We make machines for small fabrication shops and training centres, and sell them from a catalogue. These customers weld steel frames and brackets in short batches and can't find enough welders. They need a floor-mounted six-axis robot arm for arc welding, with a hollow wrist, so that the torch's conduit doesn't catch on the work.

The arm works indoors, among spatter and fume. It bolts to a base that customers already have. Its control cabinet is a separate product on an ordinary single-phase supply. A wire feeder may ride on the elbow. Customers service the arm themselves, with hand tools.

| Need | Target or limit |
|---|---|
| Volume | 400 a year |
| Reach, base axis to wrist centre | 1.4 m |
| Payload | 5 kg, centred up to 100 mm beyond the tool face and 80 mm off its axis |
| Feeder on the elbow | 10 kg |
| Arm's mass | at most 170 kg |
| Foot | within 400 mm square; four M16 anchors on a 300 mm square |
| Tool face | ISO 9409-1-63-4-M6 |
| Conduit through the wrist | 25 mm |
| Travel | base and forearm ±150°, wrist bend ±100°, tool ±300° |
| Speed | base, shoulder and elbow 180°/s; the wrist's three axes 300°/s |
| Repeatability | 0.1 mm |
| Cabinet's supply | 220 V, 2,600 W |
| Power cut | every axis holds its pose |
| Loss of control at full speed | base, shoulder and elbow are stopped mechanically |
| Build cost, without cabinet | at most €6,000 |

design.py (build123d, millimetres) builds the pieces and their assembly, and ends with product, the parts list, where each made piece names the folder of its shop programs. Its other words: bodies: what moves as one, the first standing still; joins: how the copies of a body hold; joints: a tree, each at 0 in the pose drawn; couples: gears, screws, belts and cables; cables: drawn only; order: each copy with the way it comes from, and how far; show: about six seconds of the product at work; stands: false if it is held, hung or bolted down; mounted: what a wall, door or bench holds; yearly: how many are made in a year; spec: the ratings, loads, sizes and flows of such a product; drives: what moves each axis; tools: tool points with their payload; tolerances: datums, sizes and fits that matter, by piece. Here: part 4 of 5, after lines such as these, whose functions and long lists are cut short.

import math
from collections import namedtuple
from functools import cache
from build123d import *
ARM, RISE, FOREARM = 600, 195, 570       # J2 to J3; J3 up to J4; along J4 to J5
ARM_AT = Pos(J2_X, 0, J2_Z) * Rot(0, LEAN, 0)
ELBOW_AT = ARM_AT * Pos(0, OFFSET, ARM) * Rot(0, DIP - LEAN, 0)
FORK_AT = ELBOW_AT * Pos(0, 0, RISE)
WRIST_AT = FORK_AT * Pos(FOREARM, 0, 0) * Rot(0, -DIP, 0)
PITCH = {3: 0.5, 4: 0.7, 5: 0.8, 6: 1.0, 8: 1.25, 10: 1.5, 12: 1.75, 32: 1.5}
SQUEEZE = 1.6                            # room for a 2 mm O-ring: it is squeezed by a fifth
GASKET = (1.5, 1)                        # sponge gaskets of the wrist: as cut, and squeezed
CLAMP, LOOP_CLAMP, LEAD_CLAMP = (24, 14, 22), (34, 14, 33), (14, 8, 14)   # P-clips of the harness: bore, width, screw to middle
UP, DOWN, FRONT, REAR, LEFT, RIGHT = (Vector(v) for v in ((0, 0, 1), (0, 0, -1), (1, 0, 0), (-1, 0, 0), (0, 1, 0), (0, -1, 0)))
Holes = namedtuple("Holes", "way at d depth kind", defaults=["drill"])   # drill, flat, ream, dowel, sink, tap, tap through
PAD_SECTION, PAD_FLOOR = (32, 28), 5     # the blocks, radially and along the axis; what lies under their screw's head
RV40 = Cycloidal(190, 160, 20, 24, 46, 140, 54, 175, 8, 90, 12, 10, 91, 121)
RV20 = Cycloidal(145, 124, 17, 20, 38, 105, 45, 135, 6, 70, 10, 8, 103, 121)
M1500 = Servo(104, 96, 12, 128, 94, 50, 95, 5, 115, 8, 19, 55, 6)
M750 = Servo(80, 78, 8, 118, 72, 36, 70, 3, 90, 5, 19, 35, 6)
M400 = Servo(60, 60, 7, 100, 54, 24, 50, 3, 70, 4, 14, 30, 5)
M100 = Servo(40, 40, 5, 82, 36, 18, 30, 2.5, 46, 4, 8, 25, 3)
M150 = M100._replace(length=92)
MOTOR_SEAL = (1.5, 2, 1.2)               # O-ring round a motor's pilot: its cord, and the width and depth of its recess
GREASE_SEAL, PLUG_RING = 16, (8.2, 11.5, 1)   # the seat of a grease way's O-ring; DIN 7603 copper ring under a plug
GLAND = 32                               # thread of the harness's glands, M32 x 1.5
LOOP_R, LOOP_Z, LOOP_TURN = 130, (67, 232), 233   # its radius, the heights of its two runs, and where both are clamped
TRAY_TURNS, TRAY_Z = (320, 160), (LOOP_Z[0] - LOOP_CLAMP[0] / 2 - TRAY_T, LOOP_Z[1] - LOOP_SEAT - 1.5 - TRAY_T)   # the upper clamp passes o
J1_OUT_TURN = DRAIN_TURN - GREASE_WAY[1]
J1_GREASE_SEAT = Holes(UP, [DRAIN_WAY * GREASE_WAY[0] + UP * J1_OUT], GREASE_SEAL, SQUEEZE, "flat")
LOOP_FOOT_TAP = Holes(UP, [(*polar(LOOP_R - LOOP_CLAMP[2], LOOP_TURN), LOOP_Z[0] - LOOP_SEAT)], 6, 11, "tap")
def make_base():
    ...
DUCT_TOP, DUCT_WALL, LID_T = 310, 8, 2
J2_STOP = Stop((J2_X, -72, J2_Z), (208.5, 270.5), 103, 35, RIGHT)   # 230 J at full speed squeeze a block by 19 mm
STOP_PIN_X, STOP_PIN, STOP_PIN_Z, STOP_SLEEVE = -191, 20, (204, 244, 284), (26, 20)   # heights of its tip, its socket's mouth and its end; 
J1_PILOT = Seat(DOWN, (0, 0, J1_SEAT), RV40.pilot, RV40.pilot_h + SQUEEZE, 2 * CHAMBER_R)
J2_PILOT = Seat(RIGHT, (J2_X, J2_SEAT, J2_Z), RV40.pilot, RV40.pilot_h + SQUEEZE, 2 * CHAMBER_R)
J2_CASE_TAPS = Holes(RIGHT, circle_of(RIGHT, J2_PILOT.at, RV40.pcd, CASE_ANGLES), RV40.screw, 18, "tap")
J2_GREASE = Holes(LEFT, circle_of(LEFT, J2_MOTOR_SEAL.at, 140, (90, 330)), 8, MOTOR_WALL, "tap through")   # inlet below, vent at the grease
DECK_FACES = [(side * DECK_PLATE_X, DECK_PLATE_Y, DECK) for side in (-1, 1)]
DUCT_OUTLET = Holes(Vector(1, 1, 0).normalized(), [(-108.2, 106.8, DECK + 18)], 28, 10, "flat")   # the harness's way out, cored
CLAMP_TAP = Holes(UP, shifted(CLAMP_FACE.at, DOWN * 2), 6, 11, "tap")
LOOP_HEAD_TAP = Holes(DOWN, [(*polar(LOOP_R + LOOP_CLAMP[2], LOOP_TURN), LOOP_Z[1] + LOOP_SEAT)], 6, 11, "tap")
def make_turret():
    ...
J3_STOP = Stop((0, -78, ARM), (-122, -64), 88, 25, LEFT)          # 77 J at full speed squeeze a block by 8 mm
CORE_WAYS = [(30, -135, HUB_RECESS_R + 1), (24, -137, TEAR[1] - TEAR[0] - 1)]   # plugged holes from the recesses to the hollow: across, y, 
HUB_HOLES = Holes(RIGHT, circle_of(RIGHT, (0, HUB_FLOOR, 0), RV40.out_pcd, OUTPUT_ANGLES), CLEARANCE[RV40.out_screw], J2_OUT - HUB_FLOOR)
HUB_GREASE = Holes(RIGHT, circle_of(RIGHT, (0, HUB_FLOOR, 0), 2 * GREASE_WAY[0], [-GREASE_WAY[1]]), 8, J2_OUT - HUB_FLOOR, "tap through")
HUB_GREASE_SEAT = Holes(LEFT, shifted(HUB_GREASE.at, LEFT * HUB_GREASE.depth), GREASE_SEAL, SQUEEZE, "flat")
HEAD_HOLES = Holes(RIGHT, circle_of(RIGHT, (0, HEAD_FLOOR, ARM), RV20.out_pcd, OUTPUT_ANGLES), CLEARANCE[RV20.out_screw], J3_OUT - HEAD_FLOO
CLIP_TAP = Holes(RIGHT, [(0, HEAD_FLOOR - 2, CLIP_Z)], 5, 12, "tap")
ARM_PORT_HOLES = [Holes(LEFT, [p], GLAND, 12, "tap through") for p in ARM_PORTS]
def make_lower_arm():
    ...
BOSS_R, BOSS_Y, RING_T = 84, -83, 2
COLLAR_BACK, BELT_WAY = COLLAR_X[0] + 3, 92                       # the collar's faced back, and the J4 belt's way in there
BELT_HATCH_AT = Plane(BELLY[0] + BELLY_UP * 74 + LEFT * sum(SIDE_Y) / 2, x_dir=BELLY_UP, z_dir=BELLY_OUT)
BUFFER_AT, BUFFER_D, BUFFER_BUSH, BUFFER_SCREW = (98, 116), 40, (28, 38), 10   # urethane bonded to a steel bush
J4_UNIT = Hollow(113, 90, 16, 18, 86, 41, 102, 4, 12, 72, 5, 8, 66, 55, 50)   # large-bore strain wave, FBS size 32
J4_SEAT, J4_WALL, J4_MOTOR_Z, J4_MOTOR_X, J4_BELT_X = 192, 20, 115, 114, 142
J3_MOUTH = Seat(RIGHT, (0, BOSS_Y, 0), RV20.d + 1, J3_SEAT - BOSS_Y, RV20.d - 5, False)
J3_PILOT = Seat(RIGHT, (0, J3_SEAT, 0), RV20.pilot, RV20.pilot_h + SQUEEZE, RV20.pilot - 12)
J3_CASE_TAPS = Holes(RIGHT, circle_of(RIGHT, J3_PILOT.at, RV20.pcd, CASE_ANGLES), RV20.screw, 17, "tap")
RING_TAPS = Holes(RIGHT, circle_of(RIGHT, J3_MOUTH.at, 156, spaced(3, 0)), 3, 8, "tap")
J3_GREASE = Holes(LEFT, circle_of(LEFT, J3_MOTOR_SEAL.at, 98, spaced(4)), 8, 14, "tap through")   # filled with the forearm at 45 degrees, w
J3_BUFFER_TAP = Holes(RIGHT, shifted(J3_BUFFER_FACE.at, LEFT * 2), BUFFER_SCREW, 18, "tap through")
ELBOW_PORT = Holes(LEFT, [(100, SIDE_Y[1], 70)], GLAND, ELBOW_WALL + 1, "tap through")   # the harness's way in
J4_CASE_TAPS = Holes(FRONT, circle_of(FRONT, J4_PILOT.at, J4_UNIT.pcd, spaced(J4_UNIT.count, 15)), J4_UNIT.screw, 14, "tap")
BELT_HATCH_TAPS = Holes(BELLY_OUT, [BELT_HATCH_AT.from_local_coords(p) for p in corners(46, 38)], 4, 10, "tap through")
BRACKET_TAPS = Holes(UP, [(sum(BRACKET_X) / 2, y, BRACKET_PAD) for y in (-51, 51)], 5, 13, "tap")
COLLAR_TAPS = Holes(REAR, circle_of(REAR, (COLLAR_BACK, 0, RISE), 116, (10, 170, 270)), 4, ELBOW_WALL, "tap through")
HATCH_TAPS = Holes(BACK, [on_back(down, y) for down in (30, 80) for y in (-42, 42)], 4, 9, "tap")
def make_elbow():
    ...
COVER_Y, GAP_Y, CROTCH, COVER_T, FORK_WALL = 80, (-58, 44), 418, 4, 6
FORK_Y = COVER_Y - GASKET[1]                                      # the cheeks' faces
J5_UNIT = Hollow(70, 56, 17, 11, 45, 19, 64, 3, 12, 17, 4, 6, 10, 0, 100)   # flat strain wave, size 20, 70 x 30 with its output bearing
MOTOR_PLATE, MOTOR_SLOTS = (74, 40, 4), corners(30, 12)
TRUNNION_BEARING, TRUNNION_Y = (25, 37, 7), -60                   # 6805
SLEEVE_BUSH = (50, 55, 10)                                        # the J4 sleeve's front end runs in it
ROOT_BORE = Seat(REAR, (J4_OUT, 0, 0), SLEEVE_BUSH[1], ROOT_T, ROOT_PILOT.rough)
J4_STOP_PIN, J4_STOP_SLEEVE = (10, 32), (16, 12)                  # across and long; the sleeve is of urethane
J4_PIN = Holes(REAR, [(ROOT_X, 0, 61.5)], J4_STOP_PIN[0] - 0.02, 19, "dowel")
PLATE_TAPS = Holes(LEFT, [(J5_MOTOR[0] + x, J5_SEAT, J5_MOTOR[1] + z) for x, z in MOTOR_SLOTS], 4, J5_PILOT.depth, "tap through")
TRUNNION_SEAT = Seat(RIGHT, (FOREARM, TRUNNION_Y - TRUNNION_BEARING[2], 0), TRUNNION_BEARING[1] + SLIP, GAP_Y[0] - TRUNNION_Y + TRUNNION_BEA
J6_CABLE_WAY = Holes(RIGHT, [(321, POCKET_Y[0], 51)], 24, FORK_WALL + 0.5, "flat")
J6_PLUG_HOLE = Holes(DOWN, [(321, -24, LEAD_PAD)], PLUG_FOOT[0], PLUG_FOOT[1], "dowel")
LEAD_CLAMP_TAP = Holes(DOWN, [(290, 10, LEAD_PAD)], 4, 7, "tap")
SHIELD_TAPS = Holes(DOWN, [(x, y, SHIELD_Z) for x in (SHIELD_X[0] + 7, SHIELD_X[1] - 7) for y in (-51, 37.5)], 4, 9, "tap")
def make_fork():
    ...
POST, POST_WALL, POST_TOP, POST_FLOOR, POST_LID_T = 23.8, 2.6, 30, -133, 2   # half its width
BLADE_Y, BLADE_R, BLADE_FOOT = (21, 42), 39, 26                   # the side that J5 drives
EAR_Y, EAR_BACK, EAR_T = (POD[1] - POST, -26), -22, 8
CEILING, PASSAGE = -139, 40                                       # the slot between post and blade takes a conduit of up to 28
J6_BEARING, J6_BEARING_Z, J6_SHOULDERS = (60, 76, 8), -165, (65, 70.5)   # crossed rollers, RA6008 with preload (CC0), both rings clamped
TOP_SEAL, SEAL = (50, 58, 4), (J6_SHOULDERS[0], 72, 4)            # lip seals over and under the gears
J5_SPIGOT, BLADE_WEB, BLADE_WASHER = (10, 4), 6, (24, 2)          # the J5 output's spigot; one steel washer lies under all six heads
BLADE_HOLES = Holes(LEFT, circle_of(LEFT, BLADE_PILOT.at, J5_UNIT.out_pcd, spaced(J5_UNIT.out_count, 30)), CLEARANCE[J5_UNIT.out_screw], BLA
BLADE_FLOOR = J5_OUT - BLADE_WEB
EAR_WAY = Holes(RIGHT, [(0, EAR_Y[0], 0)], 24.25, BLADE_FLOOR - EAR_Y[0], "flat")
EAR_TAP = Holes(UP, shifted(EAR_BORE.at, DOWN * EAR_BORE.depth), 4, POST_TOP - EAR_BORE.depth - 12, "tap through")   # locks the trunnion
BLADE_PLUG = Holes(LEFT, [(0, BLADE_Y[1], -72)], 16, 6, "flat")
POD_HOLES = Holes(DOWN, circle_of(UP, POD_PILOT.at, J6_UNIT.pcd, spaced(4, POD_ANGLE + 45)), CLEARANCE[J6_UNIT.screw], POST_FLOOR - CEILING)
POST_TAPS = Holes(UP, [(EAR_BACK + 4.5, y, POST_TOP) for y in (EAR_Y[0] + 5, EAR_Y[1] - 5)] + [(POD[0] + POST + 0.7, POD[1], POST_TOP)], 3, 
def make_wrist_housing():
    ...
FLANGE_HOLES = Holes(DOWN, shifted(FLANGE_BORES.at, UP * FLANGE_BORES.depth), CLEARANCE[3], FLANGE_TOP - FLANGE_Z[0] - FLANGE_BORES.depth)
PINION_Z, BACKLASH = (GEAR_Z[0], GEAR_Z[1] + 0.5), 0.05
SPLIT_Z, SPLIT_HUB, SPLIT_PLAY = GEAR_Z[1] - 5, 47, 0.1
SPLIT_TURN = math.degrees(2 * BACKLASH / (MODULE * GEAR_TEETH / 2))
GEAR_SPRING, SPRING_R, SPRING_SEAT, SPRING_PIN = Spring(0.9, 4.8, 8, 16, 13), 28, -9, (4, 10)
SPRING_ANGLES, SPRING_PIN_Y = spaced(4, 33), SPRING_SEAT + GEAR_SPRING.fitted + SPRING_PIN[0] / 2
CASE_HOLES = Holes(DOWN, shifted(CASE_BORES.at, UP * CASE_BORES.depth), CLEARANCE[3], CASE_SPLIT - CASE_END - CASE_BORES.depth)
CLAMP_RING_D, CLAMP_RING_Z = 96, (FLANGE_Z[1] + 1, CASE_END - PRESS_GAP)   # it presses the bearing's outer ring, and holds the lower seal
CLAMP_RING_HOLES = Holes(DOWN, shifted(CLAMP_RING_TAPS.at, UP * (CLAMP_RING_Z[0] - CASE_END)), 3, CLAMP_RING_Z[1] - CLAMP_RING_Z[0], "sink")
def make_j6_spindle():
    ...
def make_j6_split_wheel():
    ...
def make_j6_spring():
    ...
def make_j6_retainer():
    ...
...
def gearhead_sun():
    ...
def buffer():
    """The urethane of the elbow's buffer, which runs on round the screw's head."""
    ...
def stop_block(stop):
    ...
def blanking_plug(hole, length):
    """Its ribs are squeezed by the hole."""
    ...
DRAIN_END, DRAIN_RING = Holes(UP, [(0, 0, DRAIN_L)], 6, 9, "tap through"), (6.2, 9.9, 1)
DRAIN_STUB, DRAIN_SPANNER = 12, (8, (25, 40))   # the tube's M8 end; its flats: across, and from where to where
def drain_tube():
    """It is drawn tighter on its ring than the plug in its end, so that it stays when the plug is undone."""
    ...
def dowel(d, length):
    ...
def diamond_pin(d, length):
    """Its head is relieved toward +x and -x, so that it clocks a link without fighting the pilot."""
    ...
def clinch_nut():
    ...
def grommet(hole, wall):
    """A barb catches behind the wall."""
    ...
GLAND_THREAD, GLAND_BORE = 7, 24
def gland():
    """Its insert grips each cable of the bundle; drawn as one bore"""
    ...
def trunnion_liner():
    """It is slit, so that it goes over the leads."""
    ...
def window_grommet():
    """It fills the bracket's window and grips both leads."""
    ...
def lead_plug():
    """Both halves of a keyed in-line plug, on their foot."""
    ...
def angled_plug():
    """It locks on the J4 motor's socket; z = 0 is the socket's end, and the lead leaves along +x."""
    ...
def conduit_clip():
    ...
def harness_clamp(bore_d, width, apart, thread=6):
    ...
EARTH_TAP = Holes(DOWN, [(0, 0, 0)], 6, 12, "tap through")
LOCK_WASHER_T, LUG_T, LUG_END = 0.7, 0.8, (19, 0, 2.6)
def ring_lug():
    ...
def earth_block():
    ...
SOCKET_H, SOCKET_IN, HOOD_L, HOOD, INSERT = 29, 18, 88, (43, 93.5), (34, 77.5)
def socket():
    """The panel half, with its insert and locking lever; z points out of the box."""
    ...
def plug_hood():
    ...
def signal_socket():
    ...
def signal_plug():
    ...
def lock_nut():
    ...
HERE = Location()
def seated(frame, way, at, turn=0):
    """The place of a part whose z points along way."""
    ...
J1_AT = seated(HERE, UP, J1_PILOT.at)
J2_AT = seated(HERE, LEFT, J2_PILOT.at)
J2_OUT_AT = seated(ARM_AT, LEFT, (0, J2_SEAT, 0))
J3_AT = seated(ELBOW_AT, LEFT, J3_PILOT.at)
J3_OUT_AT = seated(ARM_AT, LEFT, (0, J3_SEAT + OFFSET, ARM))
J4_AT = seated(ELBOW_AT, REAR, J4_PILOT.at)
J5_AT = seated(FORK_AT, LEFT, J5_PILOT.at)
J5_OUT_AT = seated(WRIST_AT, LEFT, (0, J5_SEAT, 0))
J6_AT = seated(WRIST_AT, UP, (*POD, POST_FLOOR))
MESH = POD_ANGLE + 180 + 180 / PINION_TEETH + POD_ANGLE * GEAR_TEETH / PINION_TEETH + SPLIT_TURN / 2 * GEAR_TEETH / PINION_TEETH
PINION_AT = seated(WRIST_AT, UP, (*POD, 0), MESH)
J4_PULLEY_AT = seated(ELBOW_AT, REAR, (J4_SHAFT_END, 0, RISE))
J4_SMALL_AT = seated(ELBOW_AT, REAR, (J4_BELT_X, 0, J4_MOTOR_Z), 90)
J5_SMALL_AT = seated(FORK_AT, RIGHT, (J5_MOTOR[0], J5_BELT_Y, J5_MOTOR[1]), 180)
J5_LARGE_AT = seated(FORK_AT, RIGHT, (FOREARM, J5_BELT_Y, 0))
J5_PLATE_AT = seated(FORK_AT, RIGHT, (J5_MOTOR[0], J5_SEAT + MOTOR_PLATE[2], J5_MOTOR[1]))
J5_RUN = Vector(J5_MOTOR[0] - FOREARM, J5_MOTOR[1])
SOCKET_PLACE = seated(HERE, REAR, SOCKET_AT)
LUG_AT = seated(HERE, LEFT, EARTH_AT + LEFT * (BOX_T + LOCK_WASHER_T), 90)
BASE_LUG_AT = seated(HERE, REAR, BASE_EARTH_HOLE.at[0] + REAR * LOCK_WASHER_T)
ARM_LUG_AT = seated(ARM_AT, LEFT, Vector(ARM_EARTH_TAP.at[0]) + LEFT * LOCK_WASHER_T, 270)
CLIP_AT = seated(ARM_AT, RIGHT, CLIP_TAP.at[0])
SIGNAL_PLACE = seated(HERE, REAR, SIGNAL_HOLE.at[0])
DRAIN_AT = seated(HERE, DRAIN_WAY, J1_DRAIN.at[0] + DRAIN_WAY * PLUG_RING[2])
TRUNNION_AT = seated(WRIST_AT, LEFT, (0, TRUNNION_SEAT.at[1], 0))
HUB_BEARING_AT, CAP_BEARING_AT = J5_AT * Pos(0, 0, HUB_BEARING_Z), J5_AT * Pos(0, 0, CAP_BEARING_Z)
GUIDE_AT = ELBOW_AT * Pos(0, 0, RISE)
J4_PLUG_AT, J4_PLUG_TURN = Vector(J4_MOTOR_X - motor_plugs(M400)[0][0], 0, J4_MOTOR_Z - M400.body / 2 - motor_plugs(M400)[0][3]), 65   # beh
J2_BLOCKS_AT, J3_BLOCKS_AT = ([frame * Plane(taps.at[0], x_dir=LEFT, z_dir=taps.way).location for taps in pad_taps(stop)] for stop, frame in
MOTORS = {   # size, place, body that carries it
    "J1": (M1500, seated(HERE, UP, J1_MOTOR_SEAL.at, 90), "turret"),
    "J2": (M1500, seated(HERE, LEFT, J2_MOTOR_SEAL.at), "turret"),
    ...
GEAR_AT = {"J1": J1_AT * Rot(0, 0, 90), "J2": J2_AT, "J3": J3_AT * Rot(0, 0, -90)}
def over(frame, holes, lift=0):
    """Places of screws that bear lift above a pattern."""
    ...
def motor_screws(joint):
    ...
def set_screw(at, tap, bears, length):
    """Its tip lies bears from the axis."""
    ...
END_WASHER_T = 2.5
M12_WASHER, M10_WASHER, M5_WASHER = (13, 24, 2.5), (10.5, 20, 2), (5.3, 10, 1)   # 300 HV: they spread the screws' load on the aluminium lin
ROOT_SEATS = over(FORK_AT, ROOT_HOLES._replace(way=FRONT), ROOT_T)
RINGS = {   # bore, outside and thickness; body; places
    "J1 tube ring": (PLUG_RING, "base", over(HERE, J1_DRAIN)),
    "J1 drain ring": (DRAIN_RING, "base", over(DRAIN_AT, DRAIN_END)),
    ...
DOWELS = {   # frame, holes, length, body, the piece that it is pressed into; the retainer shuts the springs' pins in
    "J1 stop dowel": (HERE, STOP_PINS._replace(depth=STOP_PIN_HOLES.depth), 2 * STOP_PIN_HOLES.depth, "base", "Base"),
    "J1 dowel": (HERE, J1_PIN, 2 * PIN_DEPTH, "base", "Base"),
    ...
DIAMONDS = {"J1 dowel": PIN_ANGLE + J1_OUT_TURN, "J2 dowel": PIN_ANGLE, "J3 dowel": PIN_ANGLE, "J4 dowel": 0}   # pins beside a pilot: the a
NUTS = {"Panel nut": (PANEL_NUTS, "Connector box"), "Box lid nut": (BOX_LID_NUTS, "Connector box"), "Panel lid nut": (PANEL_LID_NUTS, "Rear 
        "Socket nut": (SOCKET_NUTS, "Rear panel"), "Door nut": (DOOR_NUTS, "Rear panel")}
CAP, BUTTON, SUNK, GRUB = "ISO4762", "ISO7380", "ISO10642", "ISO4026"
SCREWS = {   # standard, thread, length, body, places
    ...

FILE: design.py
    "Upper loop clamp screw": (CAP, 6, 10, "turret", over(HERE, LOOP_HEAD_TAP, 2)),
    "Clamp screw": (CAP, 6, 10, "turret", over(HERE, CLAMP_TAP, 2)),
    "J2 case screw": (CAP, 8, 40, "turret", over(HERE, J2_CASE_TAPS, RV40.flange)),
    "J2 motor screw": (CAP, 8, 25, "turret", motor_screws("J2")),
    "J2 gear screw, thread lock": (CAP, 6, 60, "J2 rotor", [seated(J2_AT, DOWN, (0, 0, gear_screw_seat(RV40, M1500)))]),
    "J2 grease plug": (BUTTON, 8, 12, "turret", over(HERE, J2_GREASE, PLUG_RING[2])),
    "J2 stop screw, thread lock": (CAP, 6, 16, "turret", [place * Pos(0, 0, PAD_FLOOR) for place in J2_BLOCKS_AT]),
    "J3 stop screw, thread lock": (CAP, 6, 16, "lower arm", [place * Pos(0, 0, PAD_FLOOR) for place in J3_BLOCKS_AT]),
    "J2 output screw": (CAP, 12, 45, "lower arm", over(ARM_AT, HUB_HOLES, M12_WASHER[2])),
    "Hub grease plug": (BUTTON, 8, 12, "lower arm", over(ARM_AT, HUB_GREASE, PLUG_RING[2])),
    "J3 output screw": (CAP, 10, 40, "lower arm", over(ARM_AT, HEAD_HOLES, M10_WASHER[2])),
    "Arm earth screw": (CAP, 6, 10, "lower arm", [ARM_LUG_AT * Pos(0, 0, LUG_T)]),
    "Clip screw": (CAP, 5, 16, "lower arm", over(ARM_AT, CLIP_TAP, 5)),
    "J3 case screw": (CAP, 6, 35, "elbow", over(ELBOW_AT, J3_CASE_TAPS, RV20.flange)),
    "J3 ring screw, thread lock": (BUTTON, 3, 8, "elbow", over(ELBOW_AT, RING_TAPS, RING_T)),
    "J3 motor screw": (CAP, 5, 20, "elbow", motor_screws("J3")),
    "J3 gear screw, thread lock": (CAP, 6, 80, "J3 rotor", [seated(J3_AT, DOWN, (0, 0, gear_screw_seat(RV20, M750)))]),
    "J3 grease plug": (BUTTON, 8, 12, "elbow", over(ELBOW_AT, J3_GREASE, PLUG_RING[2])),
    "J3 buffer screw": (CAP, BUFFER_SCREW, 55, "elbow", over(ELBOW_AT, J3_BUFFER_TAP, BUFFER_BUSH[1])),
    "J4 case screw": (CAP, 4, 30, "elbow", over(ELBOW_AT, J4_CASE_TAPS, J4_UNIT.flange)),
    "J4 pulley screw, thread lock": (CAP, 3, 25, "J4 input", over(J4_PULLEY_AT, PULLEY_HOLES)),
    "Bracket screw, thread lock": (BUTTON, 5, 20, "elbow", over(ELBOW_AT, BRACKET_HOLES)),
    "Collar cover screw, thread lock": (BUTTON, 4, 8, "elbow", over(ELBOW_AT, COLLAR_TAPS, COLLAR_COVER_T)),
    "J4 motor screw": (CAP, 4, 14, "elbow", motor_screws("J4")),   # reached through the hatch, with a driver 200 long
    "J4 set screw, thread lock": (GRUB, 4, 8, "J4 rotor", set_screw(J4_SMALL_AT, hub_tap(J4_BELT), M400.shaft / 2, 8)),
    "Hatch screw, thread lock": (BUTTON, 4, 10, "elbow", over(ELBOW_AT, HATCH_TAPS, HATCH_T)),
    "Belt hatch screw, thread lock": (BUTTON, 4, 10, "elbow", over(ELBOW_AT, BELT_HATCH_TAPS, HATCH_T)),
    "J4 output screw": (CAP, 5, 25, "fork", [place * Pos(0, 0, M5_WASHER[2]) for place in ROOT_SEATS]),
    "J5 case screw": (CAP, 3, 20, "fork", over(J5_AT, CAP_HOLES)),
    "J5 grease plug": (BUTTON, 4, 6, "fork", over(J5_AT, CAP_GREASE, 1)),
    "Lead clamp screw, thread lock": (BUTTON, 4, 8, "fork", over(FORK_AT, LEAD_CLAMP_TAP, 2)),
    "J5 motor screw": (CAP, 4, 10, "fork", motor_screws("J5")),
    "Motor plate screw": (CAP, 4, 12, "fork", over(FORK_AT, PLATE_TAPS, MOTOR_PLATE[2])),
    "J5 motor set screw, thread lock": (GRUB, 3, 8, "J5 rotor", set_screw(J5_SMALL_AT, hub_tap(J5_BELT), M150.shaft / 2, 8)),
    "J5 input set screw, thread lock": (GRUB, 3, 8, "J5 input", set_screw(J5_LARGE_AT, CUP_TAP, SHAFT_FLAT, 8)),
    "Belt cover screw": (SUNK, 4, 12, "fork", over(FORK_AT, COVER_HOLES[LEFT], -0.1)),
    "Cable cover screw": (SUNK, 4, 12, "fork", over(FORK_AT, COVER_HOLES[RIGHT], -0.1)),
    "Shield screw": (BUTTON, 4, 8, "fork", over(FORK_AT, SHIELD_TAPS, SHIELD_T)),
    "J5 output screw": (CAP, 4, 16, "wrist", over(WRIST_AT, BLADE_HOLES._replace(way=RIGHT), BLADE_WEB + BLADE_WASHER[1])),
    "Trunnion set screw, thread lock": (GRUB, 4, 6, "wrist", over(WRIST_AT, EAR_TAP, TRUNNION_SHANK + 6 - EAR_TAP.at[0].Z)),
    "Gearhead screw": (BUTTON, 4, 12, "wrist", over(WRIST_AT, POD_HOLES)),
    "J6 motor screw": (CAP, 4, 12, "wrist", motor_screws("J6")),
    "Pinion screw, thread lock": (BUTTON, 4, 10, "J6 pinion", [seated(PINION_AT, DOWN, (0, 0, PINION_Z[0] - END_WASHER_T))]),
    "Gear cover screw": (CAP, 3, 20, "wrist", over(WRIST_AT, CASE_HOLES)),
    "Clamp ring screw, thread lock": (SUNK, 3, 16, "wrist", over(WRIST_AT, CLAMP_RING_HOLES, -0.1)),
    "Post lid screw": (BUTTON, 3, 10, "wrist", over(WRIST_AT, POST_TAPS, GASKET[1] + POST_LID_T)),
    "Flange screw, thread lock": (CAP, 3, 25, "flange", over(WRIST_AT, FLANGE_HOLES)),
}


def screws(name):
    standard, d, length, _, places = SCREWS[name]
    return [place * screw(standard, d, length) for place in places]


def rings(name):
    (bore_d, d, thick), _, places = RINGS[name]
    ring = tube(bore_d, d, 0, thick)
    return [place * ring for place in places]


def dowels(name):
    frame, holes, length, _, _ = DOWELS[name]
    shape = (diamond_pin if name in DIAMONDS else dowel)(round(holes.d), length)
    return [place * Rot(0, 0, DIAMONDS.get(name, 0)) * shape for place in over(frame, holes, -holes.depth)]


def nuts(name):
    holes, nut = NUTS[name][0], clinch_nut()
    return [seated(HERE, -holes.way, Vector(p) - holes.way * holes.depth) * nut for p in holes.at]


def motor(joint, part):
    return MOTORS[joint][1] * part(MOTORS[joint][0])


def under_pilot(frame, seat):
    """An O-ring's place on the floor of a seat."""
    return seated(frame, seat.way, Vector(seat.at) - seat.way * (seat.depth - SQUEEZE / 2))


def motor_seal(joint):
    m, place, _ = MOTORS[joint]
    return place * Pos(0, 0, -MOTOR_SEAL[2] / 2) * o_ring(m.pilot, MOTOR_SEAL[0])


if __name__ == "__main__":
    deck_plate, tray, standoff = make_deck_plate(), make_harness_tray(), tube(3, STANDOFF[0], 0, STANDOFF[1])
    port_gland, loop_clamp, shim, grease_seal = gland(), harness_clamp(*LOOP_CLAMP), make_j4_shim(), o_ring(GREASE_SEAL - 4)
    lock_washer, earth_lug, spring = tube(6.4, 11, -LOCK_WASHER_T, 0), ring_lug(), make_j6_spring()
    cheek_gasket, guide_screw = make_cheek_gasket(), tapping_screw()
    assembly = Compound(children=[
        HERE * make_base(),  # Base-1
        HERE * make_j1_stop(),  # J1 stop-1
        HERE * make_connector_box(),  # Connector box-1
        HERE * make_rear_panel(),  # Rear panel-1
        Pos(0, 0, BOX_TOP) * make_box_lid(),  # Box lid-1
        seated(HERE, RIGHT, EARTH_AT) * earth_block(),  # Earth block-1
        LUG_AT * lock_washer,  # Earth lock washer-1
        LUG_AT * earth_lug,  # Earth lug-1
        BASE_LUG_AT * lock_washer,  # Base earth lock washer-1
        BASE_LUG_AT * earth_lug,  # Base earth lug-1
        seated(HERE, UP, LOOP_FOOT_TAP.at[0], LOOP_TURN + 180) * loop_clamp,  # Lower loop clamp-1
        *[Pos(0, 0, z) * Rot(0, 0, turn) * tray for turn, z in zip(TRAY_TURNS, TRAY_Z)],  # Harness tray
        DRAIN_AT * drain_tube(),  # J1 drain tube-1
        SOCKET_PLACE * socket(),  # Base socket-1
        SOCKET_PLACE * plug_hood(),  # Base plug-1
        SOCKET_PLACE * Pos(0, 0, SOCKET_H + HOOD_L) * revolved([(0, 0), (17, 0), (17, 6), (14, 6), (14, 38, 3), (0, 38)]),  # Plug gland-1
        SIGNAL_PLACE * signal_socket(),  # Signal socket-1
        SIGNAL_PLACE * signal_plug(),  # Signal plug-1
        SIGNAL_PLACE * Pos(0, 0, -BOX_T - 5) * lock_nut(),  # Signal socket nut-1
        DOOR_AT.location * make_battery_door(),  # Battery door-1
        *[DOOR_AT.location * Pos(x, y) * standoff for x, y in BOARD_HOLES],  # Standoff
        BOARD_AT.location * make_battery_board(),  # Battery board-1
        J1_AT * Rot(0, 0, J1_OUT_TURN) * cycloidal_output(RV40),  # J1 reducer output-1
        over(HERE, J1_GREASE_SEAT, -SQUEEZE / 2)[0] * grease_seal,  # J1 grease seal-1

        HERE * make_turret(),  # Turret-1
        Pos(0, 0, DUCT_TOP) * make_duct_lid(),  # Duct lid-1
        *[Pos(p) * deck_plate for p in DECK_FACES],  # Deck plate
        over(HERE, DUCT_OUTLET)[0] * grommet(DUCT_OUTLET.d, DUCT_WALL + 0.2),  # Duct grommet-1
        over(HERE, CLAMP_TAP)[0] * harness_clamp(*CLAMP),  # Harness clamp-1
        seated(HERE, DOWN, LOOP_HEAD_TAP.at[0], -LOOP_TURN) * loop_clamp,  # Upper loop clamp-1
        Pos(STOP_PIN_X, 0) * make_j1_stop_pin(),  # J1 stop pin-1
        Pos(STOP_PIN_X, 0, STOP_PIN_Z[0]) * tube(STOP_PIN - 0.6, STOP_SLEEVE[0], 0, STOP_SLEEVE[1]),  # J1 stop sleeve-1
        *[place * stop_block(J2_STOP) for place in J2_BLOCKS_AT],  # J2 stop block
        J1_AT * cycloidal_case(RV40),  # J1 reducer case-1
        GEAR_AT["J1"] * input_gear(RV40, M1500),  # J1 input gear-1
        under_pilot(HERE, J1_PILOT) * o_ring(155),  # J1 case seal-1
        motor_seal("J1"),  # J1 motor seal-1
        motor("J1", motor_housing),  # J1 motor-1
        motor("J1", motor_rotor),  # J1 rotor-1
        motor("J1", motor_brake),  # J1 brake-1
        motor("J1", motor_encoder),  # J1 encoder-1
        J2_AT * cycloidal_case(RV40),  # J2 reducer case-1
        J2_OUT_AT * cycloidal_output(RV40),  # J2 reducer output-1
        GEAR_AT["J2"] * input_gear(RV40, M1500),  # J2 input gear-1
        under_pilot(HERE, J2_PILOT) * o_ring(155),  # J2 case seal-1
        motor_seal("J2"),  # J2 motor seal-1
        motor("J2", motor_housing),  # J2 motor-1
        motor("J2", motor_rotor),  # J2 rotor-1
        motor("J2", motor_brake),  # J2 brake-1
        motor("J2", motor_encoder),  # J2 encoder-1

        ARM_AT * make_lower_arm(),  # Lower arm-1
        CLIP_AT * conduit_clip(),  # Conduit clip-1
        *[place * stop_block(J3_STOP) for place in J3_BLOCKS_AT],  # J3 stop block
        ARM_AT * Pos(0, CORE_WAYS[0][1], CORE_WAYS[0][2] + 1) * blanking_plug(CORE_WAYS[0][0], 5),  # Hub core plug-1
        ARM_AT * Pos(0, CORE_WAYS[1][1], CORE_WAYS[1][2] - 5) * blanking_plug(CORE_WAYS[1][0], 5),  # Head core plug-1
        ARM_LUG_AT * lock_washer,  # Arm earth lock washer-1
        ARM_LUG_AT * earth_lug,  # Arm earth lug-1
        *[over(ARM_AT, holes)[0] * port_gland for holes in ARM_PORT_HOLES],  # Arm gland
        over(ARM_AT, HUB_GREASE_SEAT, -SQUEEZE / 2)[0] * grease_seal,  # J2 grease seal-1
        J3_OUT_AT * cycloidal_output(RV20),  # J3 reducer output-1

        ELBOW_AT * make_elbow(),  # Elbow-1
        seated(ELBOW_AT, RIGHT, J3_MOUTH.at) * make_j3_ring(),  # J3 ring-1
        ELBOW_AT * HATCH_AT.location * make_elbow_hatch(),  # Elbow hatch-1
        ELBOW_AT * BELT_HATCH_AT.location * make_belt_hatch(),  # Belt hatch-1
        over(ELBOW_AT, J3_BUFFER_TAP)[0] * buffer(),  # J3 buffer-1
        over(ELBOW_AT, ELBOW_PORT)[0] * port_gland,  # Elbow gland-1
        J3_AT * cycloidal_case(RV20),  # J3 reducer case-1
        GEAR_AT["J3"] * input_gear(RV20, M750),  # J3 input gear-1
        under_pilot(ELBOW_AT, J3_PILOT) * o_ring(119),  # J3 case seal-1
        motor_seal("J3"),  # J3 motor seal-1
        motor("J3", motor_housing),  # J3 motor-1
        motor("J3", motor_rotor),  # J3 rotor-1
        motor("J3", motor_brake),  # J3 brake-1
        motor("J3", motor_encoder),  # J3 encoder-1
        ELBOW_AT * make_j4_motor_bracket(),  # J4 motor bracket-1

        ELBOW_AT * window_grommet(),  # Window grommet-1
        *[place * lead_plug() for place in over(ELBOW_AT, TAB_HOLES)],  # Wrist lead plug
        *[ELBOW_AT * Pos(p) * Rot(0, 0, turn) * shim for p, turn in zip(BRACKET_TAPS.at, (180, 0))],  # J4 shim
        ELBOW_AT * COLLAR_COVER_AT.location * make_collar_cover(),  # Collar cover-1
        GUIDE_AT * make_j4_sleeve(),  # J4 sleeve-1
        GUIDE_AT * make_j4_lead_guide(),  # J4 lead guide-1
        *[place * guide_screw for place in over(GUIDE_AT, GUIDE_HOLES, GUIDE_BACK - COLLAR_BACK + COLLAR_COVER_T)],  # Guide screw
        motor("J4", motor_housing),  # J4 motor-1
        motor("J4", motor_rotor),  # J4 rotor-1
        motor("J4", motor_brake),  # J4 brake-1
        motor("J4", motor_encoder),  # J4 encoder-1
        seated(ELBOW_AT, DOWN, J4_PLUG_AT, -J4_PLUG_TURN) * angled_plug(),  # J4 motor plug-1
        J4_SMALL_AT * pulley(J4_BELT, M400),  # J4 motor pulley-1
        J4_PULLEY_AT * j4_pulley(),  # J4 pulley-1
        seated(ELBOW_AT, FRONT, (J4_BELT_X, 0, RISE), -90) * belt_loop(J4_BELT, RISE - J4_MOTOR_Z),  # J4 belt-1
        J4_AT * wave_case(J4_UNIT),  # J4 reducer case-1
        J4_AT * wave_generator(J4_UNIT),  # J4 wave generator-1
        J4_AT * wave_output(J4_UNIT),  # J4 reducer output-1

        FORK_AT * make_fork(),  # Fork-1
        seated(FORK_AT, FRONT, ROOT_BORE.at) * tube(SLEEVE_BUSH[0] + 0.2, SLEEVE_BUSH[1] + 0.05, 1, 1 + SLEEVE_BUSH[2]),  # J4 sleeve bush-1
        over(FORK_AT, J4_PIN, 1)[0] * tube(J4_STOP_PIN[0] - 0.3, J4_STOP_SLEEVE[0], 0, J4_STOP_SLEEVE[1]),  # J4 stop sleeve-1
        FORK_AT * make_belt_cover(),  # Belt cover-1
        FORK_AT * make_cable_cover(),  # Cable cover-1
        *[FORK_AT * Plane.XZ.offset(-side * (FORK_Y + COVER_Y) / 2 - GASKET[0] / 2).location * cheek_gasket for side in (1, -1)],  # Cheek gasket
        FORK_AT * make_conduit_shield(),  # Conduit shield-1
        seated(FORK_AT, DOWN, LEAD_CLAMP_TAP.at[0], 90) * harness_clamp(*LEAD_CLAMP, LEAD_CLAMP_TAP.d),  # Lead clamp-1
        over(FORK_AT, J6_CABLE_WAY)[0] * grommet(J6_CABLE_WAY.d, FORK_WALL + 0.1),  # Fork grommet-1
        seated(FORK_AT, DOWN, J6_PLUG_HOLE.at[0], 90) * lead_plug(),  # J6 lead plug-1
        J5_PLATE_AT * make_j5_motor_plate(),  # J5 motor plate-1
        motor("J5", motor_housing),  # J5 motor-1
        motor("J5", motor_rotor),  # J5 rotor-1
        motor("J5", motor_brake),  # J5 brake-1
        motor("J5", motor_encoder),  # J5 encoder-1
        J5_SMALL_AT * pulley(J5_BELT, M150),  # J5 motor pulley-1
        J5_LARGE_AT * j5_pulley(),  # J5 pulley-1
        J5_AT * make_j5_bearing_cap(),  # J5 bearing cap-1
        J5_AT * make_j5_input_shaft(),  # J5 input shaft-1
        HUB_BEARING_AT * bearing_ring(HUB_BEARING, True),  # Generator bearing outer ring-1
        HUB_BEARING_AT * bearing_ring(HUB_BEARING, False),  # Generator bearing inner ring-1
        HUB_BEARING_AT * tube(12, HUB_BEARING[1] - 0.3, -HUB_SPRING[1], HUB_SPRING[2]),  # J5 wave spring-1
        CAP_BEARING_AT * bearing_ring(CAP_BEARING, True),  # Pulley bearing outer ring-1
        CAP_BEARING_AT * bearing_ring(CAP_BEARING, False),  # Pulley bearing inner ring-1
        seated(CAP_BEARING_AT, DOWN, (0, 0, -0.5)) * lip_seal(CAP_SEAL),  # J5 lip seal-1
        J5_AT * Pos(0, 0, J5_UNIT.flange - 0.375 * CAP_RING[1]) * o_ring(*CAP_RING),  # J5 cap seal-1
        J5_LARGE_AT * Rot(0, 0, math.degrees(math.atan2(J5_RUN.Y, J5_RUN.X))) * belt_loop(J5_BELT, J5_RUN.length),  # J5 belt-1
        J5_AT * wave_case(J5_UNIT),  # J5 reducer case-1
        J5_AT * wave_generator(J5_UNIT),  # J5 wave generator-1
        J5_OUT_AT * wave_output(J5_UNIT),  # J5 reducer output-1
        seated(FORK_AT, LEFT, TRUNNION_SEAT.at) * bearing_ring(TRUNNION_BEARING, True),  # J5 bearing outer ring-1
        seated(FORK_AT, LEFT, TRUNNION_SEAT.at) * bearing_ring(TRUNNION_BEARING, False),  # J5 bearing inner ring-1

        WRIST_AT * make_wrist_housing(),  # Wrist housing-1
        seated(WRIST_AT, RIGHT, (0, BLADE_FLOOR, 0)) * make_blade_washer(),  # Blade washer-1
        over(WRIST_AT, BLADE_PLUG, -BLADE_PLUG.depth)[0] * blanking_plug(BLADE_PLUG.d, BLADE_PLUG.depth),  # Blade plug-1
        TRUNNION_AT * make_trunnion(),  # Trunnion-1
        TRUNNION_AT * trunnion_liner(),  # Trunnion cable bush-1
        WRIST_AT * Pos(0, 0, POST_TOP + GASKET[1]) * make_post_lid(),  # Post lid-1
        WRIST_AT * Pos(0, 0, POST_TOP + (GASKET[1] - GASKET[0]) / 2) * make_post_gasket(),  # Post gasket-1
        seated(WRIST_AT, RIGHT, (0, EAR_Y[1], 0)) * blanking_plug(EAR_WAY.d, 3),  # Ear cap-1
        seated(WRIST_AT, LEFT, (0, BLADE_Y[0], 0)) * blanking_plug(EAR_WAY.d, 1.8),  # Blade cap-1
        WRIST_AT * make_gear_cover(),  # Gear cover-1
        motor("J6", motor_housing),  # J6 motor-1
        motor("J6", motor_rotor),  # J6 rotor-1
        motor("J6", motor_brake),  # J6 brake-1
        motor("J6", motor_encoder),  # J6 encoder-1
        J6_AT * gearhead_case(),  # J6 gearhead case-1
        J6_AT * Rot(0, 0, 180) * gearhead_sun(),  # J6 gearhead sun-1
        J6_AT * Rot(0, 0, MESH) * gearhead_output(),  # J6 gearhead output-1
        PINION_AT * make_j6_pinion(),  # J6 pinion-1
        PINION_AT * tube(4.3, 14, PINION_Z[0] - END_WASHER_T, PINION_Z[0]),  # Pinion washer-1
        WRIST_AT * Pos(0, 0, J6_BEARING_Z) * bearing_ring(J6_BEARING, True),  # J6 bearing outer ring-1
        WRIST_AT * Pos(0, 0, J6_BEARING_Z) * bearing_ring(J6_BEARING, False),  # J6 bearing inner ring-1
        WRIST_AT * make_j6_clamp_ring(),  # J6 clamp ring-1
        WRIST_AT * Pos(0, 0, CLAMP_RING_Z[0]) * lip_seal(SEAL),  # J6 lip seal-1
        seated(WRIST_AT, DOWN, (0, 0, CEILING + TOP_SEAL[2])) * lip_seal(TOP_SEAL),  # J6 top seal-1
        WRIST_AT * make_j6_spindle(),  # J6 spindle-1
        WRIST_AT * Rot(0, 0, -SPLIT_TURN) * make_j6_split_wheel(),  # J6 split wheel-1
        *[WRIST_AT * Rot(0, 0, angle) * Pos(SPRING_R, SPRING_SEAT, SPLIT_Z + GEAR_SPRING.d / 2) * Rot(-90, 0, 0) * spring for angle in SPRING_ANGLES],  # J6 spring
        WRIST_AT * make_j6_retainer(),  # J6 retainer-1
        WRIST_AT * make_tool_flange(),  # Tool flange-1

        *rings("J1 tube ring"),  # J1 tube ring
        *rings("J1 drain ring"),  # J1 drain ring
        *rings("J1 plug ring"),  # J1 plug ring
        *rings("J2 plug ring"),  # J2 plug ring
        *rings("Hub plug ring"),  # Hub plug ring
        *rings("J3 plug ring"),  # J3 plug ring
        *rings("J5 plug ring"),  # J5 plug ring
        *rings("J2 output washer"),  # J2 output washer
        *rings("J3 output washer"),  # J3 output washer
        *rings("J4 output washer"),  # J4 output washer
        *rings("J3 buffer bush"),  # J3 buffer bush
        *dowels("J1 stop dowel"),  # J1 stop dowel
        *dowels("J1 dowel"),  # J1 dowel
        *dowels("J2 dowel"),  # J2 dowel
        *dowels("J3 dowel"),  # J3 dowel
        *dowels("J4 dowel"),  # J4 dowel
        *dowels("J4 stop pin"),  # J4 stop pin
        *dowels("J5 dowel"),  # J5 dowel
        *dowels("Gear cover dowel"),  # Gear cover dowel
        *dowels("Spring pin"),  # Spring pin
        *dowels("Flange dowel"),  # Flange dowel
        *nuts("Door nut"),  # Door nut
        *nuts("Panel nut"),  # Panel nut
        *nuts("Box lid nut"),  # Box lid nut
        *nuts("Panel lid nut"),  # Panel lid nut
        *nuts("Socket nut"),  # Socket nut
        *screws("J1 stop screw"),  # J1 stop screw
        *screws("Box screw"),  # Box screw
        *screws("Panel screw"),  # Panel screw
        *screws("Box lid screw"),  # Box lid screw
        *screws("Socket screw"),  # Socket screw
        *screws("Door screw"),  # Door screw
        *screws("Board screw"),  # Board screw
        *screws("Tray screw"),  # Tray screw
        *screws("Earth screw"),  # Earth screw
        *screws("Base earth screw"),  # Base earth screw
        *screws("J1 drain plug"),  # J1 drain plug
        *screws("Lower loop clamp screw"),  # Lower loop clamp screw
        *screws("J1 output screw"),  # J1 output screw
        *screws("J1 case screw"),  # J1 case screw
        *screws("J1 motor screw"),  # J1 motor screw
        *screws("J1 gear screw, thread lock"),  # J1 gear screw, thread lock
        *screws("J1 grease plug"),  # J1 grease plug
        *screws("Stop pin screw, thread lock"),  # Stop pin screw, thread lock
        *screws("Duct lid screw"),  # Duct lid screw
        *screws("Deck plate screw"),  # Deck plate screw
        *screws("Upper loop clamp screw"),  # Upper loop clamp screw
        *screws("Clamp screw"),  # Clamp screw
        *screws("J2 case screw"),  # J2 case screw
        *screws("J2 motor screw"),  # J2 motor screw
        *screws("J2 gear screw, thread lock"),  # J2 gear screw, thread lock
        *screws("J2 grease plug"),  # J2 grease plug
        *screws("J2 stop screw, thread lock"),  # J2 stop screw, thread lock
        *screws("J3 stop screw, thread lock"),  # J3 stop screw, thread lock
        *screws("J2 output screw"),  # J2 output screw
        *screws("Hub grease plug"),  # Hub grease plug
        *screws("J3 output screw"),  # J3 output screw
        *screws("Arm earth screw"),  # Arm earth screw
        *screws("Clip screw"),  # Clip screw
        *screws("J3 case screw"),  # J3 case screw
        *screws("J3 ring screw, thread lock"),  # J3 ring screw, thread lock
        *screws("J3 motor screw"),  # J3 motor screw
        *screws("J3 gear screw, thread lock"),  # J3 gear screw, thread lock
        *screws("J3 grease plug"),  # J3 grease plug
        *screws("J3 buffer screw"),  # J3 buffer screw
        *screws("J4 case screw"),  # J4 case screw
        *screws("Belt hatch screw, thread lock"),  # Belt hatch screw, thread lock
        *screws("J4 pulley screw, thread lock"),  # J4 pulley screw, thread lock
        *screws("Bracket screw, thread lock"),  # Bracket screw, thread lock
        *screws("Collar cover screw, thread lock"),  # Collar cover screw, thread lock
        *screws("J4 motor screw"),  # J4 motor screw
        *screws("J4 set screw, thread lock"),  # J4 set screw, thread lock
        *screws("Hatch screw, thread lock"),  # Hatch screw, thread lock
        *screws("J4 output screw"),  # J4 output screw
        *screws("J5 case screw"),  # J5 case screw
        *screws("J5 grease plug"),  # J5 grease plug
        *screws("Lead clamp screw, thread lock"),  # Lead clamp screw, thread lock
        *screws("J5 motor screw"),  # J5 motor screw
        *screws("Motor plate screw"),  # Motor plate screw
        *screws("J5 motor set screw, thread lock"),  # J5 motor set screw, thread lock
        *screws("J5 input set screw, thread lock"),  # J5 input set screw, thread lock
        *screws("Belt cover screw"),  # Belt cover screw
        *screws("Cable cover screw"),  # Cable cover screw
        *screws("Shield screw"),  # Shield screw
        *screws("J5 output screw"),  # J5 output screw
        *screws("Trunnion set screw, thread lock"),  # Trunnion set screw, thread lock
        *screws("Gearhead screw"),  # Gearhead screw
        *screws("J6 motor screw"),  # J6 motor screw
        *screws("Pinion screw, thread lock"),  # Pinion screw, thread lock
        *screws("Gear cover screw"),  # Gear cover screw
        *screws("Clamp ring screw, thread lock"),  # Clamp ring screw, thread lock
        *screws("Post lid screw"),  # Post lid screw
        *screws("Flange screw, thread lock"),  # Flange screw, thread lock
    ])


# ---------------------------------------------------------------- product
WHITE, BLACK, STEEL, RUBBER, EARTH_WIRE = "#f3f1f1 paint", "#2c2c2b paint", "steel", "black rubber", "#b9c428 plastic"


def world(frame, *point):
    return [round(v, 3) for v in (frame * Pos(Vector(*point))).position]


def toward(frame, way):
    return [round(v, 5) for v in (frame * Pos(way)).position - frame.position]


def made(folder, material, finish=WHITE):
    return {"folder": folder, "material": material, "finish": finish}


def bought(name, grams, finish=STEEL, material="steel", **more):
    return {"bought": name, "grams": grams, "finish": finish, "material": material} | more


def each(name, count=None):
    holes = NUTS[name][0] if name in NUTS else DOWELS[name][1] if name in DOWELS else None
    places = SCREWS[name][4] if name in SCREWS else RINGS[name][2] if name in RINGS else holes.at if holes else [HERE]
    return [f"{name}-{k + 1}" for k in range(count or len(places))]


def every(*names):
    return [copy for name in names for copy in (each(*name) if isinstance(name, tuple) else each(name))]


MOTOR_NAMES = {   # name; grams of housing, rotor, brake and encoder
    M1500: ("AC servo motor 200 V 1500 W 4.77 N m, 5000 rpm, with oil seal, 24 V 8 N m brake and 23-bit absolute encoder", (3300, 1200, 850, 250)),
    M750: ("AC servo motor 200 V 750 W 2.39 N m, 6000 rpm, with oil seal, 24 V 3.8 N m brake and 23-bit absolute encoder", (1700, 650, 550, 100)),
    M400: ("AC servo motor 200 V 400 W 1.27 N m, 6000 rpm, with 24 V 1.6 N m brake and 23-bit absolute encoder", (900, 330, 320, 50)),
    M150: ("AC servo motor 200 V 150 W 0.48 N m, 6000 rpm, with 24 V 0.55 N m brake and 23-bit absolute encoder", (390, 130, 180, 30)),
    M100: ("AC servo motor 200 V 100 W 0.32 N m, 6000 rpm, with 24 V 0.38 N m brake and 23-bit absolute encoder", (300, 100, 170, 30)),
}
CYCLOIDAL_NAMES = {RV40: ("cycloidal reducer size 40E 121:1, 412 N m, with main bearings and input gear", (3300, 5650, 350)),
                   RV20: ("cycloidal reducer size 20E 121:1, 167 N m, with main bearings and input gear", (1600, 2750, 350))}
J4_NAME = "large-bore strain wave reducer size 32 50:1, 113 across with a 55 bore, with crossed-roller and input bearings"
J5_NAME = "flat strain wave reducer size 20 100:1, 70 x 30, with crossed-roller bearing and a seat for the input bearing"
J6_NAME = "precision planetary gearbox 40 mm, two stages 15:1, 62 long, 3 arcmin, for 750 N of side load"
LOOP_CLAMP_NAME = "cable clamp, rubber-lined P-clip 34"
CONNECTOR = "heavy-duty connector size 16B, 500 V, with four modules: two of 3 x 40 A, 8 x 16 A and 12 x 10 A"
SIGNAL_CONNECTOR = "screened round connector, 26 poles, 5 A, for a 32 hole"
J3_BUFFER_NAME = "urethane stop buffer 40 x 50, bonded to a steel bush for M10"
HUB_BEARING_NAME, CAP_BEARING_NAME = "ball bearing 688, 8 x 16 x 5", "ball bearing 6800 2RS, 10 x 19 x 5"
J5_BEARING_NAME, J6_BEARING_NAME = "ball bearing 6805 2RS C3, 25 x 37 x 7", "crossed-roller bearing RA6008 CC0, preloaded, 60 x 76 x 8"
LEAD_PLUG_LISTING = bought("keyed in-line connector, 12 poles, 250 V 5 A, on a push mount", 9, "black plastic", "PA6")
GLAND_LISTING = bought("split cable gland M32 x 1.5 with multi-cable insert", 18, "black plastic", "PA6",
                       threads=[{"male": True, "d": GLAND, "pitch": PITCH[GLAND], "from": [0, 0, 0], "to": [0, 0, -GLAND_THREAD]}])
LUG_LISTING, LOCK_WASHER_LISTING = bought("crimp ring terminal M6, 4 mm2", 2, "tin", "copper"), bought("serrated lock washer DIN 6798 M6", 0.35, "zinc steel")

pieces = {
    "Base": made("base", "cast iron"), "Turret": made("turret", "cast iron"), "Lower arm": made("lower_arm", "aluminium A356"),
    "Elbow": made("elbow", "aluminium A356"), "Fork": made("fork", "aluminium A356"), "Wrist housing": made("wrist_housing", "aluminium A356"),
    "J1 stop": made("j1_stop", "mild steel S235"), "Connector box": made("connector_box", "steel DC01"), "Rear panel": made("rear_panel", "steel DC01"),
    "Box lid": made("box_lid", "steel DC01"), "Duct lid": made("duct_lid", "steel DC01"), "Deck plate": made("deck_plate", "mild steel S235"),
    "J3 ring": made("j3_ring", "steel DC01"), "Elbow hatch": made("elbow_hatch", "aluminium 5052-H32"), "Post lid": made("post_lid", "aluminium 5052-H32"),
    "Belt cover": made("belt_cover", "aluminium 5052-H32"), "Cable cover": made("cable_cover", "aluminium 5052-H32"),
    "Conduit shield": made("conduit_shield", "aluminium 5052-H32"), "Gear cover": made("gear_cover", "aluminium 6061-T6"),
    "J4 motor bracket": made("j4_motor_bracket", "aluminium 6061-T6"), "Belt hatch": made("belt_hatch", "aluminium 5052-H32"),
    "J4 sleeve": made("j4_sleeve", "stainless steel 304", "stainless"), "J5 motor plate": made("j5_motor_plate", "mild steel S235", "zinc steel"),
    "Trunnion": made("trunnion", "steel C45", "blackened steel"), "J6 spindle": made("j6_spindle", "alloy steel 42CrMo4", STEEL),
    "J6 pinion": made("j6_pinion", "alloy steel 42CrMo4", STEEL), "Tool flange": made("tool_flange", "alloy steel 42CrMo4", "nickel"),
    "Collar cover": made("collar_cover", "aluminium 5052-H32"), "J4 shim": made("j4_shim", "steel DC01", "zinc steel"),
    "Battery board": made("battery_board", "FR4", "green plastic"), "Battery door": made("battery_door", "steel DC01"),
    "J1 stop pin": made("j1_stop_pin", "structural steel S355", "blackened steel"), "Harness tray": made("harness_tray", "acetal (POM)", "white plastic"),
    "J5 bearing cap": made("j5_bearing_cap", "aluminium 6061-T6", "aluminium"), "J5 input shaft": made("j5_input_shaft", "steel C45", STEEL),
    "Blade washer": made("blade_washer", "mild steel S235", "zinc steel"), "J6 split wheel": made("j6_split_wheel", "alloy steel 42CrMo4", STEEL),
    "J6 spring": made("j6_spring", "spring steel", STEEL), "J6 retainer": made("j6_retainer", "steel C45", STEEL),
    "J4 lead guide": made("j4_lead_guide", "PA6", "white plastic"), "J6 clamp ring": made("j6_clamp_ring", "aluminium 6061-T6"),
    "Cheek gasket": made("cheek_gasket", "foam", "light grey plastic"), "Post gasket": made("post_gasket", "foam", "light grey plastic"),
    "Base socket": bought(CONNECTOR, 340, "#8d8990 paint", "aluminium"), "Base plug": bought(CONNECTOR, 450, "#5c5860 paint", "aluminium"),
    "Signal socket": bought(SIGNAL_CONNECTOR, 70, "nickel", "zinc", threads=[{"male": True, "d": GLAND, "pitch": PITCH[GLAND], "from": [0, 0, 0], "to": [0, 0, -12]}]),
    "Signal plug": bought(SIGNAL_CONNECTOR, 120, "nickel", "zinc"),
    "Signal socket nut": bought("lock nut M32 x 1.5", 13, "nickel", "brass", threads=female(Holes(DOWN, [(0, 0, 0)], GLAND, 5))),
    "Wrist lead plug": LEAD_PLUG_LISTING, "J6 lead plug": LEAD_PLUG_LISTING, "J4 motor plug": bought("angled motor plug, keyed, 12 poles, 250 V 10 A", 14, "black plastic", "PA6"),
    "Window grommet": bought("split cable grommet 52 x 19 with strain relief, for two leads of 6.5", 10, RUBBER, "rubber NBR"),
    "Hub core plug": bought("ribbed push-in blanking plug 30", 4, "white plastic", "TPE"), "Head core plug": bought("ribbed push-in blanking plug 24 x 5", 3, "white plastic", "TPE"),
    "Blade plug": bought("ribbed push-in blanking plug 16", 1.4, "black plastic", "TPE"),
    "J1 drain tube": bought("grease extension tube 10 x 100 with flats of 8, M8 male and M6 female", 45, "zinc steel",
                            threads=[{"male": True, "d": 8, "pitch": PITCH[8], "from": [0, 0, 0], "to": [0, 0, -DRAIN_STUB]}] + female(DRAIN_END)),
    "Plug gland": bought(CONNECTOR, 40, "black plastic", "PA6"), "Harness clamp": bought("cable clamp, rubber-lined P-clip 24", 14, RUBBER),
    "Blade cap": bought("ribbed push-in blanking plug 24", 2, "white plastic", "TPE"), "Ear cap": bought("ribbed push-in blanking plug 24 x 3", 2, "white plastic", "TPE"),
    "Trunnion cable bush": bought("slit cable bush 16 x 19 x 22, with a collar", 2, "black plastic", "TPU"), "Guide screw": {"bought": "TAPPING 2.9x9.5"},
    "J4 sleeve bush": bought("plastic plain bearing 50 x 55 x 10", 6, "dark grey plastic", "acetal (POM)"),
    "Lower loop clamp": bought(LOOP_CLAMP_NAME, 22, RUBBER), "Upper loop clamp": bought(LOOP_CLAMP_NAME, 22, RUBBER),
    "Earth lug": LUG_LISTING, "Base earth lug": LUG_LISTING, "Arm earth lug": LUG_LISTING,
    "Earth lock washer": LOCK_WASHER_LISTING, "Base earth lock washer": LOCK_WASHER_LISTING, "Arm earth lock washer": LOCK_WASHER_LISTING,
    "Earth block": bought("earthing block 20 x 20 x 12, M6", 35, "zinc steel", threads=female(EARTH_TAP)),
    "Standoff": {"bought": "STANDOFF M3x8"}, "Pinion washer": bought("shaft end washer 14 x 4.3 x 2.5, hardened", 3),
    "J1 stop sleeve": bought("urethane bush 20 x 26 x 20", 5, RUBBER, "TPU"), "J4 stop sleeve": bought("urethane bush 10 x 16 x 12", 2, RUBBER, "TPU"),
    "J2 stop block": bought("urethane stop block 32 x 28 x 35, 90 Shore A, on a bonded steel base for M6", 45, "white plastic", "TPU"),
    "J3 stop block": bought("urethane stop block 32 x 28 x 25, 90 Shore A, on a bonded steel base for M6", 35, "white plastic", "TPU"),
    "J3 buffer": bought(J3_BUFFER_NAME, 45, RUBBER, "TPU"), "J3 buffer bush": bought(J3_BUFFER_NAME, 155),
    "J2 output washer": {"bought": "ISO7089 M12", "finish": WHITE}, "J3 output washer": {"bought": "ISO7089 M10", "finish": WHITE}, "J4 output washer": {"bought": "ISO7089 M5"},
    "J1 grease seal": {"bought": "ORING 12x2"}, "J2 grease seal": {"bought": "ORING 12x2"},
    "J1 drain ring": bought("copper sealing ring DIN 7603, 6 x 10 x 1", 0.4, "copper", "copper"), "J5 plug ring": bought("copper sealing ring DIN 7603, 4 x 8 x 1", 0.3, "copper", "copper"),
    "Duct grommet": bought("cable grommet 28", 4, RUBBER, "rubber NBR"), "Fork grommet": bought("cable grommet 24", 4, RUBBER, "rubber NBR"),
    "Arm gland": GLAND_LISTING, "Elbow gland": GLAND_LISTING, "Lead clamp": bought("cable clamp, rubber-lined P-clip 14", 6, RUBBER),
    "Conduit clip": bought("conduit clip for 28 mm conduit", 18, "black plastic", "PA6"),
    "J4 reducer case": bought(J4_NAME, 800), "J4 reducer output": bought(J4_NAME, 900, threads=female(output_taps(J4_UNIT))),
    "J4 wave generator": bought(J4_NAME, 500, threads=female(J4_SHAFT_TAPS)),
    "J5 reducer case": bought(J5_NAME, 280), "J5 reducer output": bought(J5_NAME, 270, threads=female(output_taps(J5_UNIT))), "J5 wave generator": bought(J5_NAME, 100),
    "J6 gearhead case": bought(J6_NAME, 420, threads=female(GEARHEAD_TAPS) + female(ADAPTER_TAPS)), "J6 gearhead sun": bought(J6_NAME, 45),
    "J6 gearhead output": bought(J6_NAME, 85, threads=female(GEARHEAD_END)),
    "J4 motor pulley": bought("timing pulley HTD 5M, 24 teeth, bore 14", 55, "aluminium", "aluminium", threads=female(hub_tap(J4_BELT))),
    "J4 pulley": bought("timing pulley HTD 5M, 48 teeth, hobbed and anodised, bored 55", 90, "aluminium", "aluminium"),
    "J5 motor pulley": bought("timing pulley HTD 3M, 32 teeth, bore 8", 16, "aluminium", "aluminium", threads=female(hub_tap(J5_BELT))),
    "J5 pulley": bought("timing pulley HTD 3M, 32 teeth, bore 8, recessed 24", 12, "aluminium", "aluminium", threads=female(CUP_TAP)),
    "Generator bearing outer ring": bought(HUB_BEARING_NAME, 2), "Generator bearing inner ring": bought(HUB_BEARING_NAME, 2),
    "Pulley bearing outer ring": bought(CAP_BEARING_NAME, 3), "Pulley bearing inner ring": bought(CAP_BEARING_NAME, 2.5),
    "J5 wave spring": bought(f"wave spring washer for a 16 bearing, 0.25 thick, {HUB_SPRING[0]} high, 50 N at {HUB_SPRING[1]}", 0.2, STEEL, "spring steel", flexible=True),
    "J5 lip seal": bought("radial shaft seal 12 x 19 x 3", 1, RUBBER, "rubber NBR"), "J5 cap seal": {"bought": f"ORING {CAP_RING[0]}x{CAP_RING[1]}"},
    "J4 belt": bought("toothed belt HTD 345-5M, 15 wide", 20, RUBBER, "rubber CR"), "J5 belt": bought("toothed belt HTD 540-3M, 6 wide", 8, RUBBER, "rubber CR"),
    "J5 bearing outer ring": bought(J5_BEARING_NAME, 12), "J5 bearing inner ring": bought(J5_BEARING_NAME, 10),
    "J6 bearing outer ring": bought(J6_BEARING_NAME, 48), "J6 bearing inner ring": bought(J6_BEARING_NAME, 42),
    "J6 lip seal": bought("radial shaft seal 65 x 72 x 4", 5, RUBBER, "rubber NBR"), "J6 top seal": bought("radial shaft seal 50 x 58 x 4", 4, RUBBER, "rubber NBR"),
}
for joint, (size, _, _) in MOTORS.items():
    name, grams = MOTOR_NAMES[size]
    for part, weight in zip(("motor", "rotor", "brake", "encoder"), grams):
        pieces[f"{joint} {part}"] = bought(name, weight, STEEL if part == "rotor" else BLACK)
    if size.shaft > 14:
        pieces[f"{joint} rotor"]["threads"] = female(shaft_tap(size))
for joint, unit in (("J1", RV40), ("J2", RV40), ("J3", RV20)):
    name, grams = CYCLOIDAL_NAMES[unit]
    pieces |= {f"{joint} reducer case": bought(name, grams[0]), f"{joint} reducer output": bought(name, grams[1], threads=female(output_taps(unit))),
               f"{joint} input gear": bought(name, grams[2]), f"{joint} case seal": {"bought": f"ORING {unit.pilot - 5}x2"},
               f"{joint} motor seal": {"bought": f"ORING {MOTORS[joint][0].pilot}x{MOTOR_SEAL[0]}"}}
pieces |= {name: {"bought": f"ISO2338 {round(holes.d)}x{length}"} for name, (_, holes, length, _, _) in DOWELS.items()}
for name in DIAMONDS:
    _, holes, length, _, _ = DOWELS[name]
    pieces[name] = bought(f"diamond locating pin {holes.d} x {length}, hardened and ground", round(0.005 * holes.d ** 2 * length, 1))
pieces |= {name: {"bought": "CLINCH M4"} for name in NUTS}
pieces |= {name: bought("copper sealing ring DIN 7603, 8 x 11.5 x 1", 0.45, "copper", "copper") for name, row in RINGS.items() if row[0] == PLUG_RING}
DARK_SCREWS = ["Duct lid screw", "Deck plate screw", "Box lid screw", "Clip screw", "J1 output screw", "J4 output screw"]
DARK_SCREWS += [name for name in SCREWS if name.endswith(("case screw", "buffer screw"))]
PAINTED_SCREWS = ("J1 stop screw", "J1 drain plug", "J2 output screw", "J3 output screw", "J3 ring screw, thread lock", "Hatch screw, thread lock", "Bracket screw, thread lock",
                  "Collar cover screw, thread lock", "Belt cover screw", "Cable cover screw", "Post lid screw", "J5 output screw", "Belt hatch screw, thread lock")
for name, (standard, d, length, _, _) in SCREWS.items():
    pieces[name] = {"bought": f"{standard} M{d}x{length}", "finish": "blackened steel" if name in DARK_SCREWS else WHITE if name in PAINTED_SCREWS else "zinc steel"}

stator = lambda joint: [f"{joint} {part}" for part in ("motor", "brake", "encoder")]
bodies = {
    "base": every("Base"),
    "turret": every("Turret", "Duct lid", ("Deck plate", 2), "Duct grommet", "Harness clamp", "Upper loop clamp", "J1 stop pin", "J1 stop sleeve", ("J2 stop block", 2), *stator("J1"), *stator("J2"),
                    *(f"{joint} {part}" for joint in ("J1", "J2") for part in ("reducer case", "case seal", "motor seal"))),
    "lower arm": every("Lower arm", "Conduit clip", ("Arm gland", 2), "Arm earth lock washer", "Arm earth lug", "J2 grease seal", "J2 reducer output", "J3 reducer output",
                       ("J3 stop block", 2), "Hub core plug", "Head core plug"),
    "elbow": every("Elbow", "J3 ring", "Elbow hatch", "J3 buffer", "Elbow gland", "J3 reducer case", "J3 case seal", "J3 motor seal", *stator("J3"), *stator("J4"),
                   "J4 motor bracket", ("J4 shim", 2), "Collar cover", "J4 belt", "J4 reducer case", "Belt hatch", "Window grommet", ("Wrist lead plug", 2), "J4 motor plug",
                   "J4 sleeve", "J4 lead guide", ("Guide screw", 2)),
    "fork": every("Fork", "J4 reducer output", "J4 sleeve bush", "J4 stop sleeve", "Belt cover", "Cable cover", ("Cheek gasket", 2), "Conduit shield", "J5 motor plate", *stator("J5"), "J5 belt",
                  "J5 reducer case", "J5 bearing outer ring", "Lead clamp", "Fork grommet", "J6 lead plug", "J5 bearing cap", "J5 cap seal", "J5 lip seal", "Pulley bearing outer ring"),
    "wrist": every("Wrist housing", "J5 reducer output", "J5 bearing inner ring", "Trunnion", "Trunnion cable bush", "Post lid", "Post gasket", "Blade cap", "Ear cap", "Gear cover", *stator("J6"),
                   "J6 gearhead case", "J6 bearing outer ring", "J6 clamp ring", "J6 lip seal", "J6 top seal", "Blade washer", "Blade plug", "Generator bearing outer ring", "J5 wave spring"),
    "flange": every("J6 spindle", "Tool flange", "J6 bearing inner ring", "J6 split wheel", ("J6 spring", 4), "J6 retainer"),
    "J1 rotor": every("J1 rotor", "J1 input gear"), "J2 rotor": every("J2 rotor", "J2 input gear"), "J3 rotor": every("J3 rotor", "J3 input gear"),
    "J4 rotor": every("J4 rotor", "J4 motor pulley"), "J4 input": every("J4 wave generator", "J4 pulley"),
    "J5 rotor": every("J5 rotor", "J5 motor pulley"), "J5 input": every("J5 wave generator", "J5 pulley", "J5 input shaft", "Generator bearing inner ring", "Pulley bearing inner ring"),
    "J6 rotor": every("J6 rotor", "J6 gearhead sun"), "J6 pinion": every("J6 gearhead output", "J6 pinion", "Pinion washer"),
}
for name, row in (SCREWS | DOWELS).items():
    bodies[row[3]] += each(name)
for name, row in RINGS.items():
    bodies[row[1]] += each(name)


def hinge(name, on, moves, place, way=UP, travel=None):
    return {"name": name, "type": "hinge", "on": on, "moves": moves, "at": world(place, 0, 0, 0), "axis": toward(place, way)} | ({"range": travel} if travel else {})
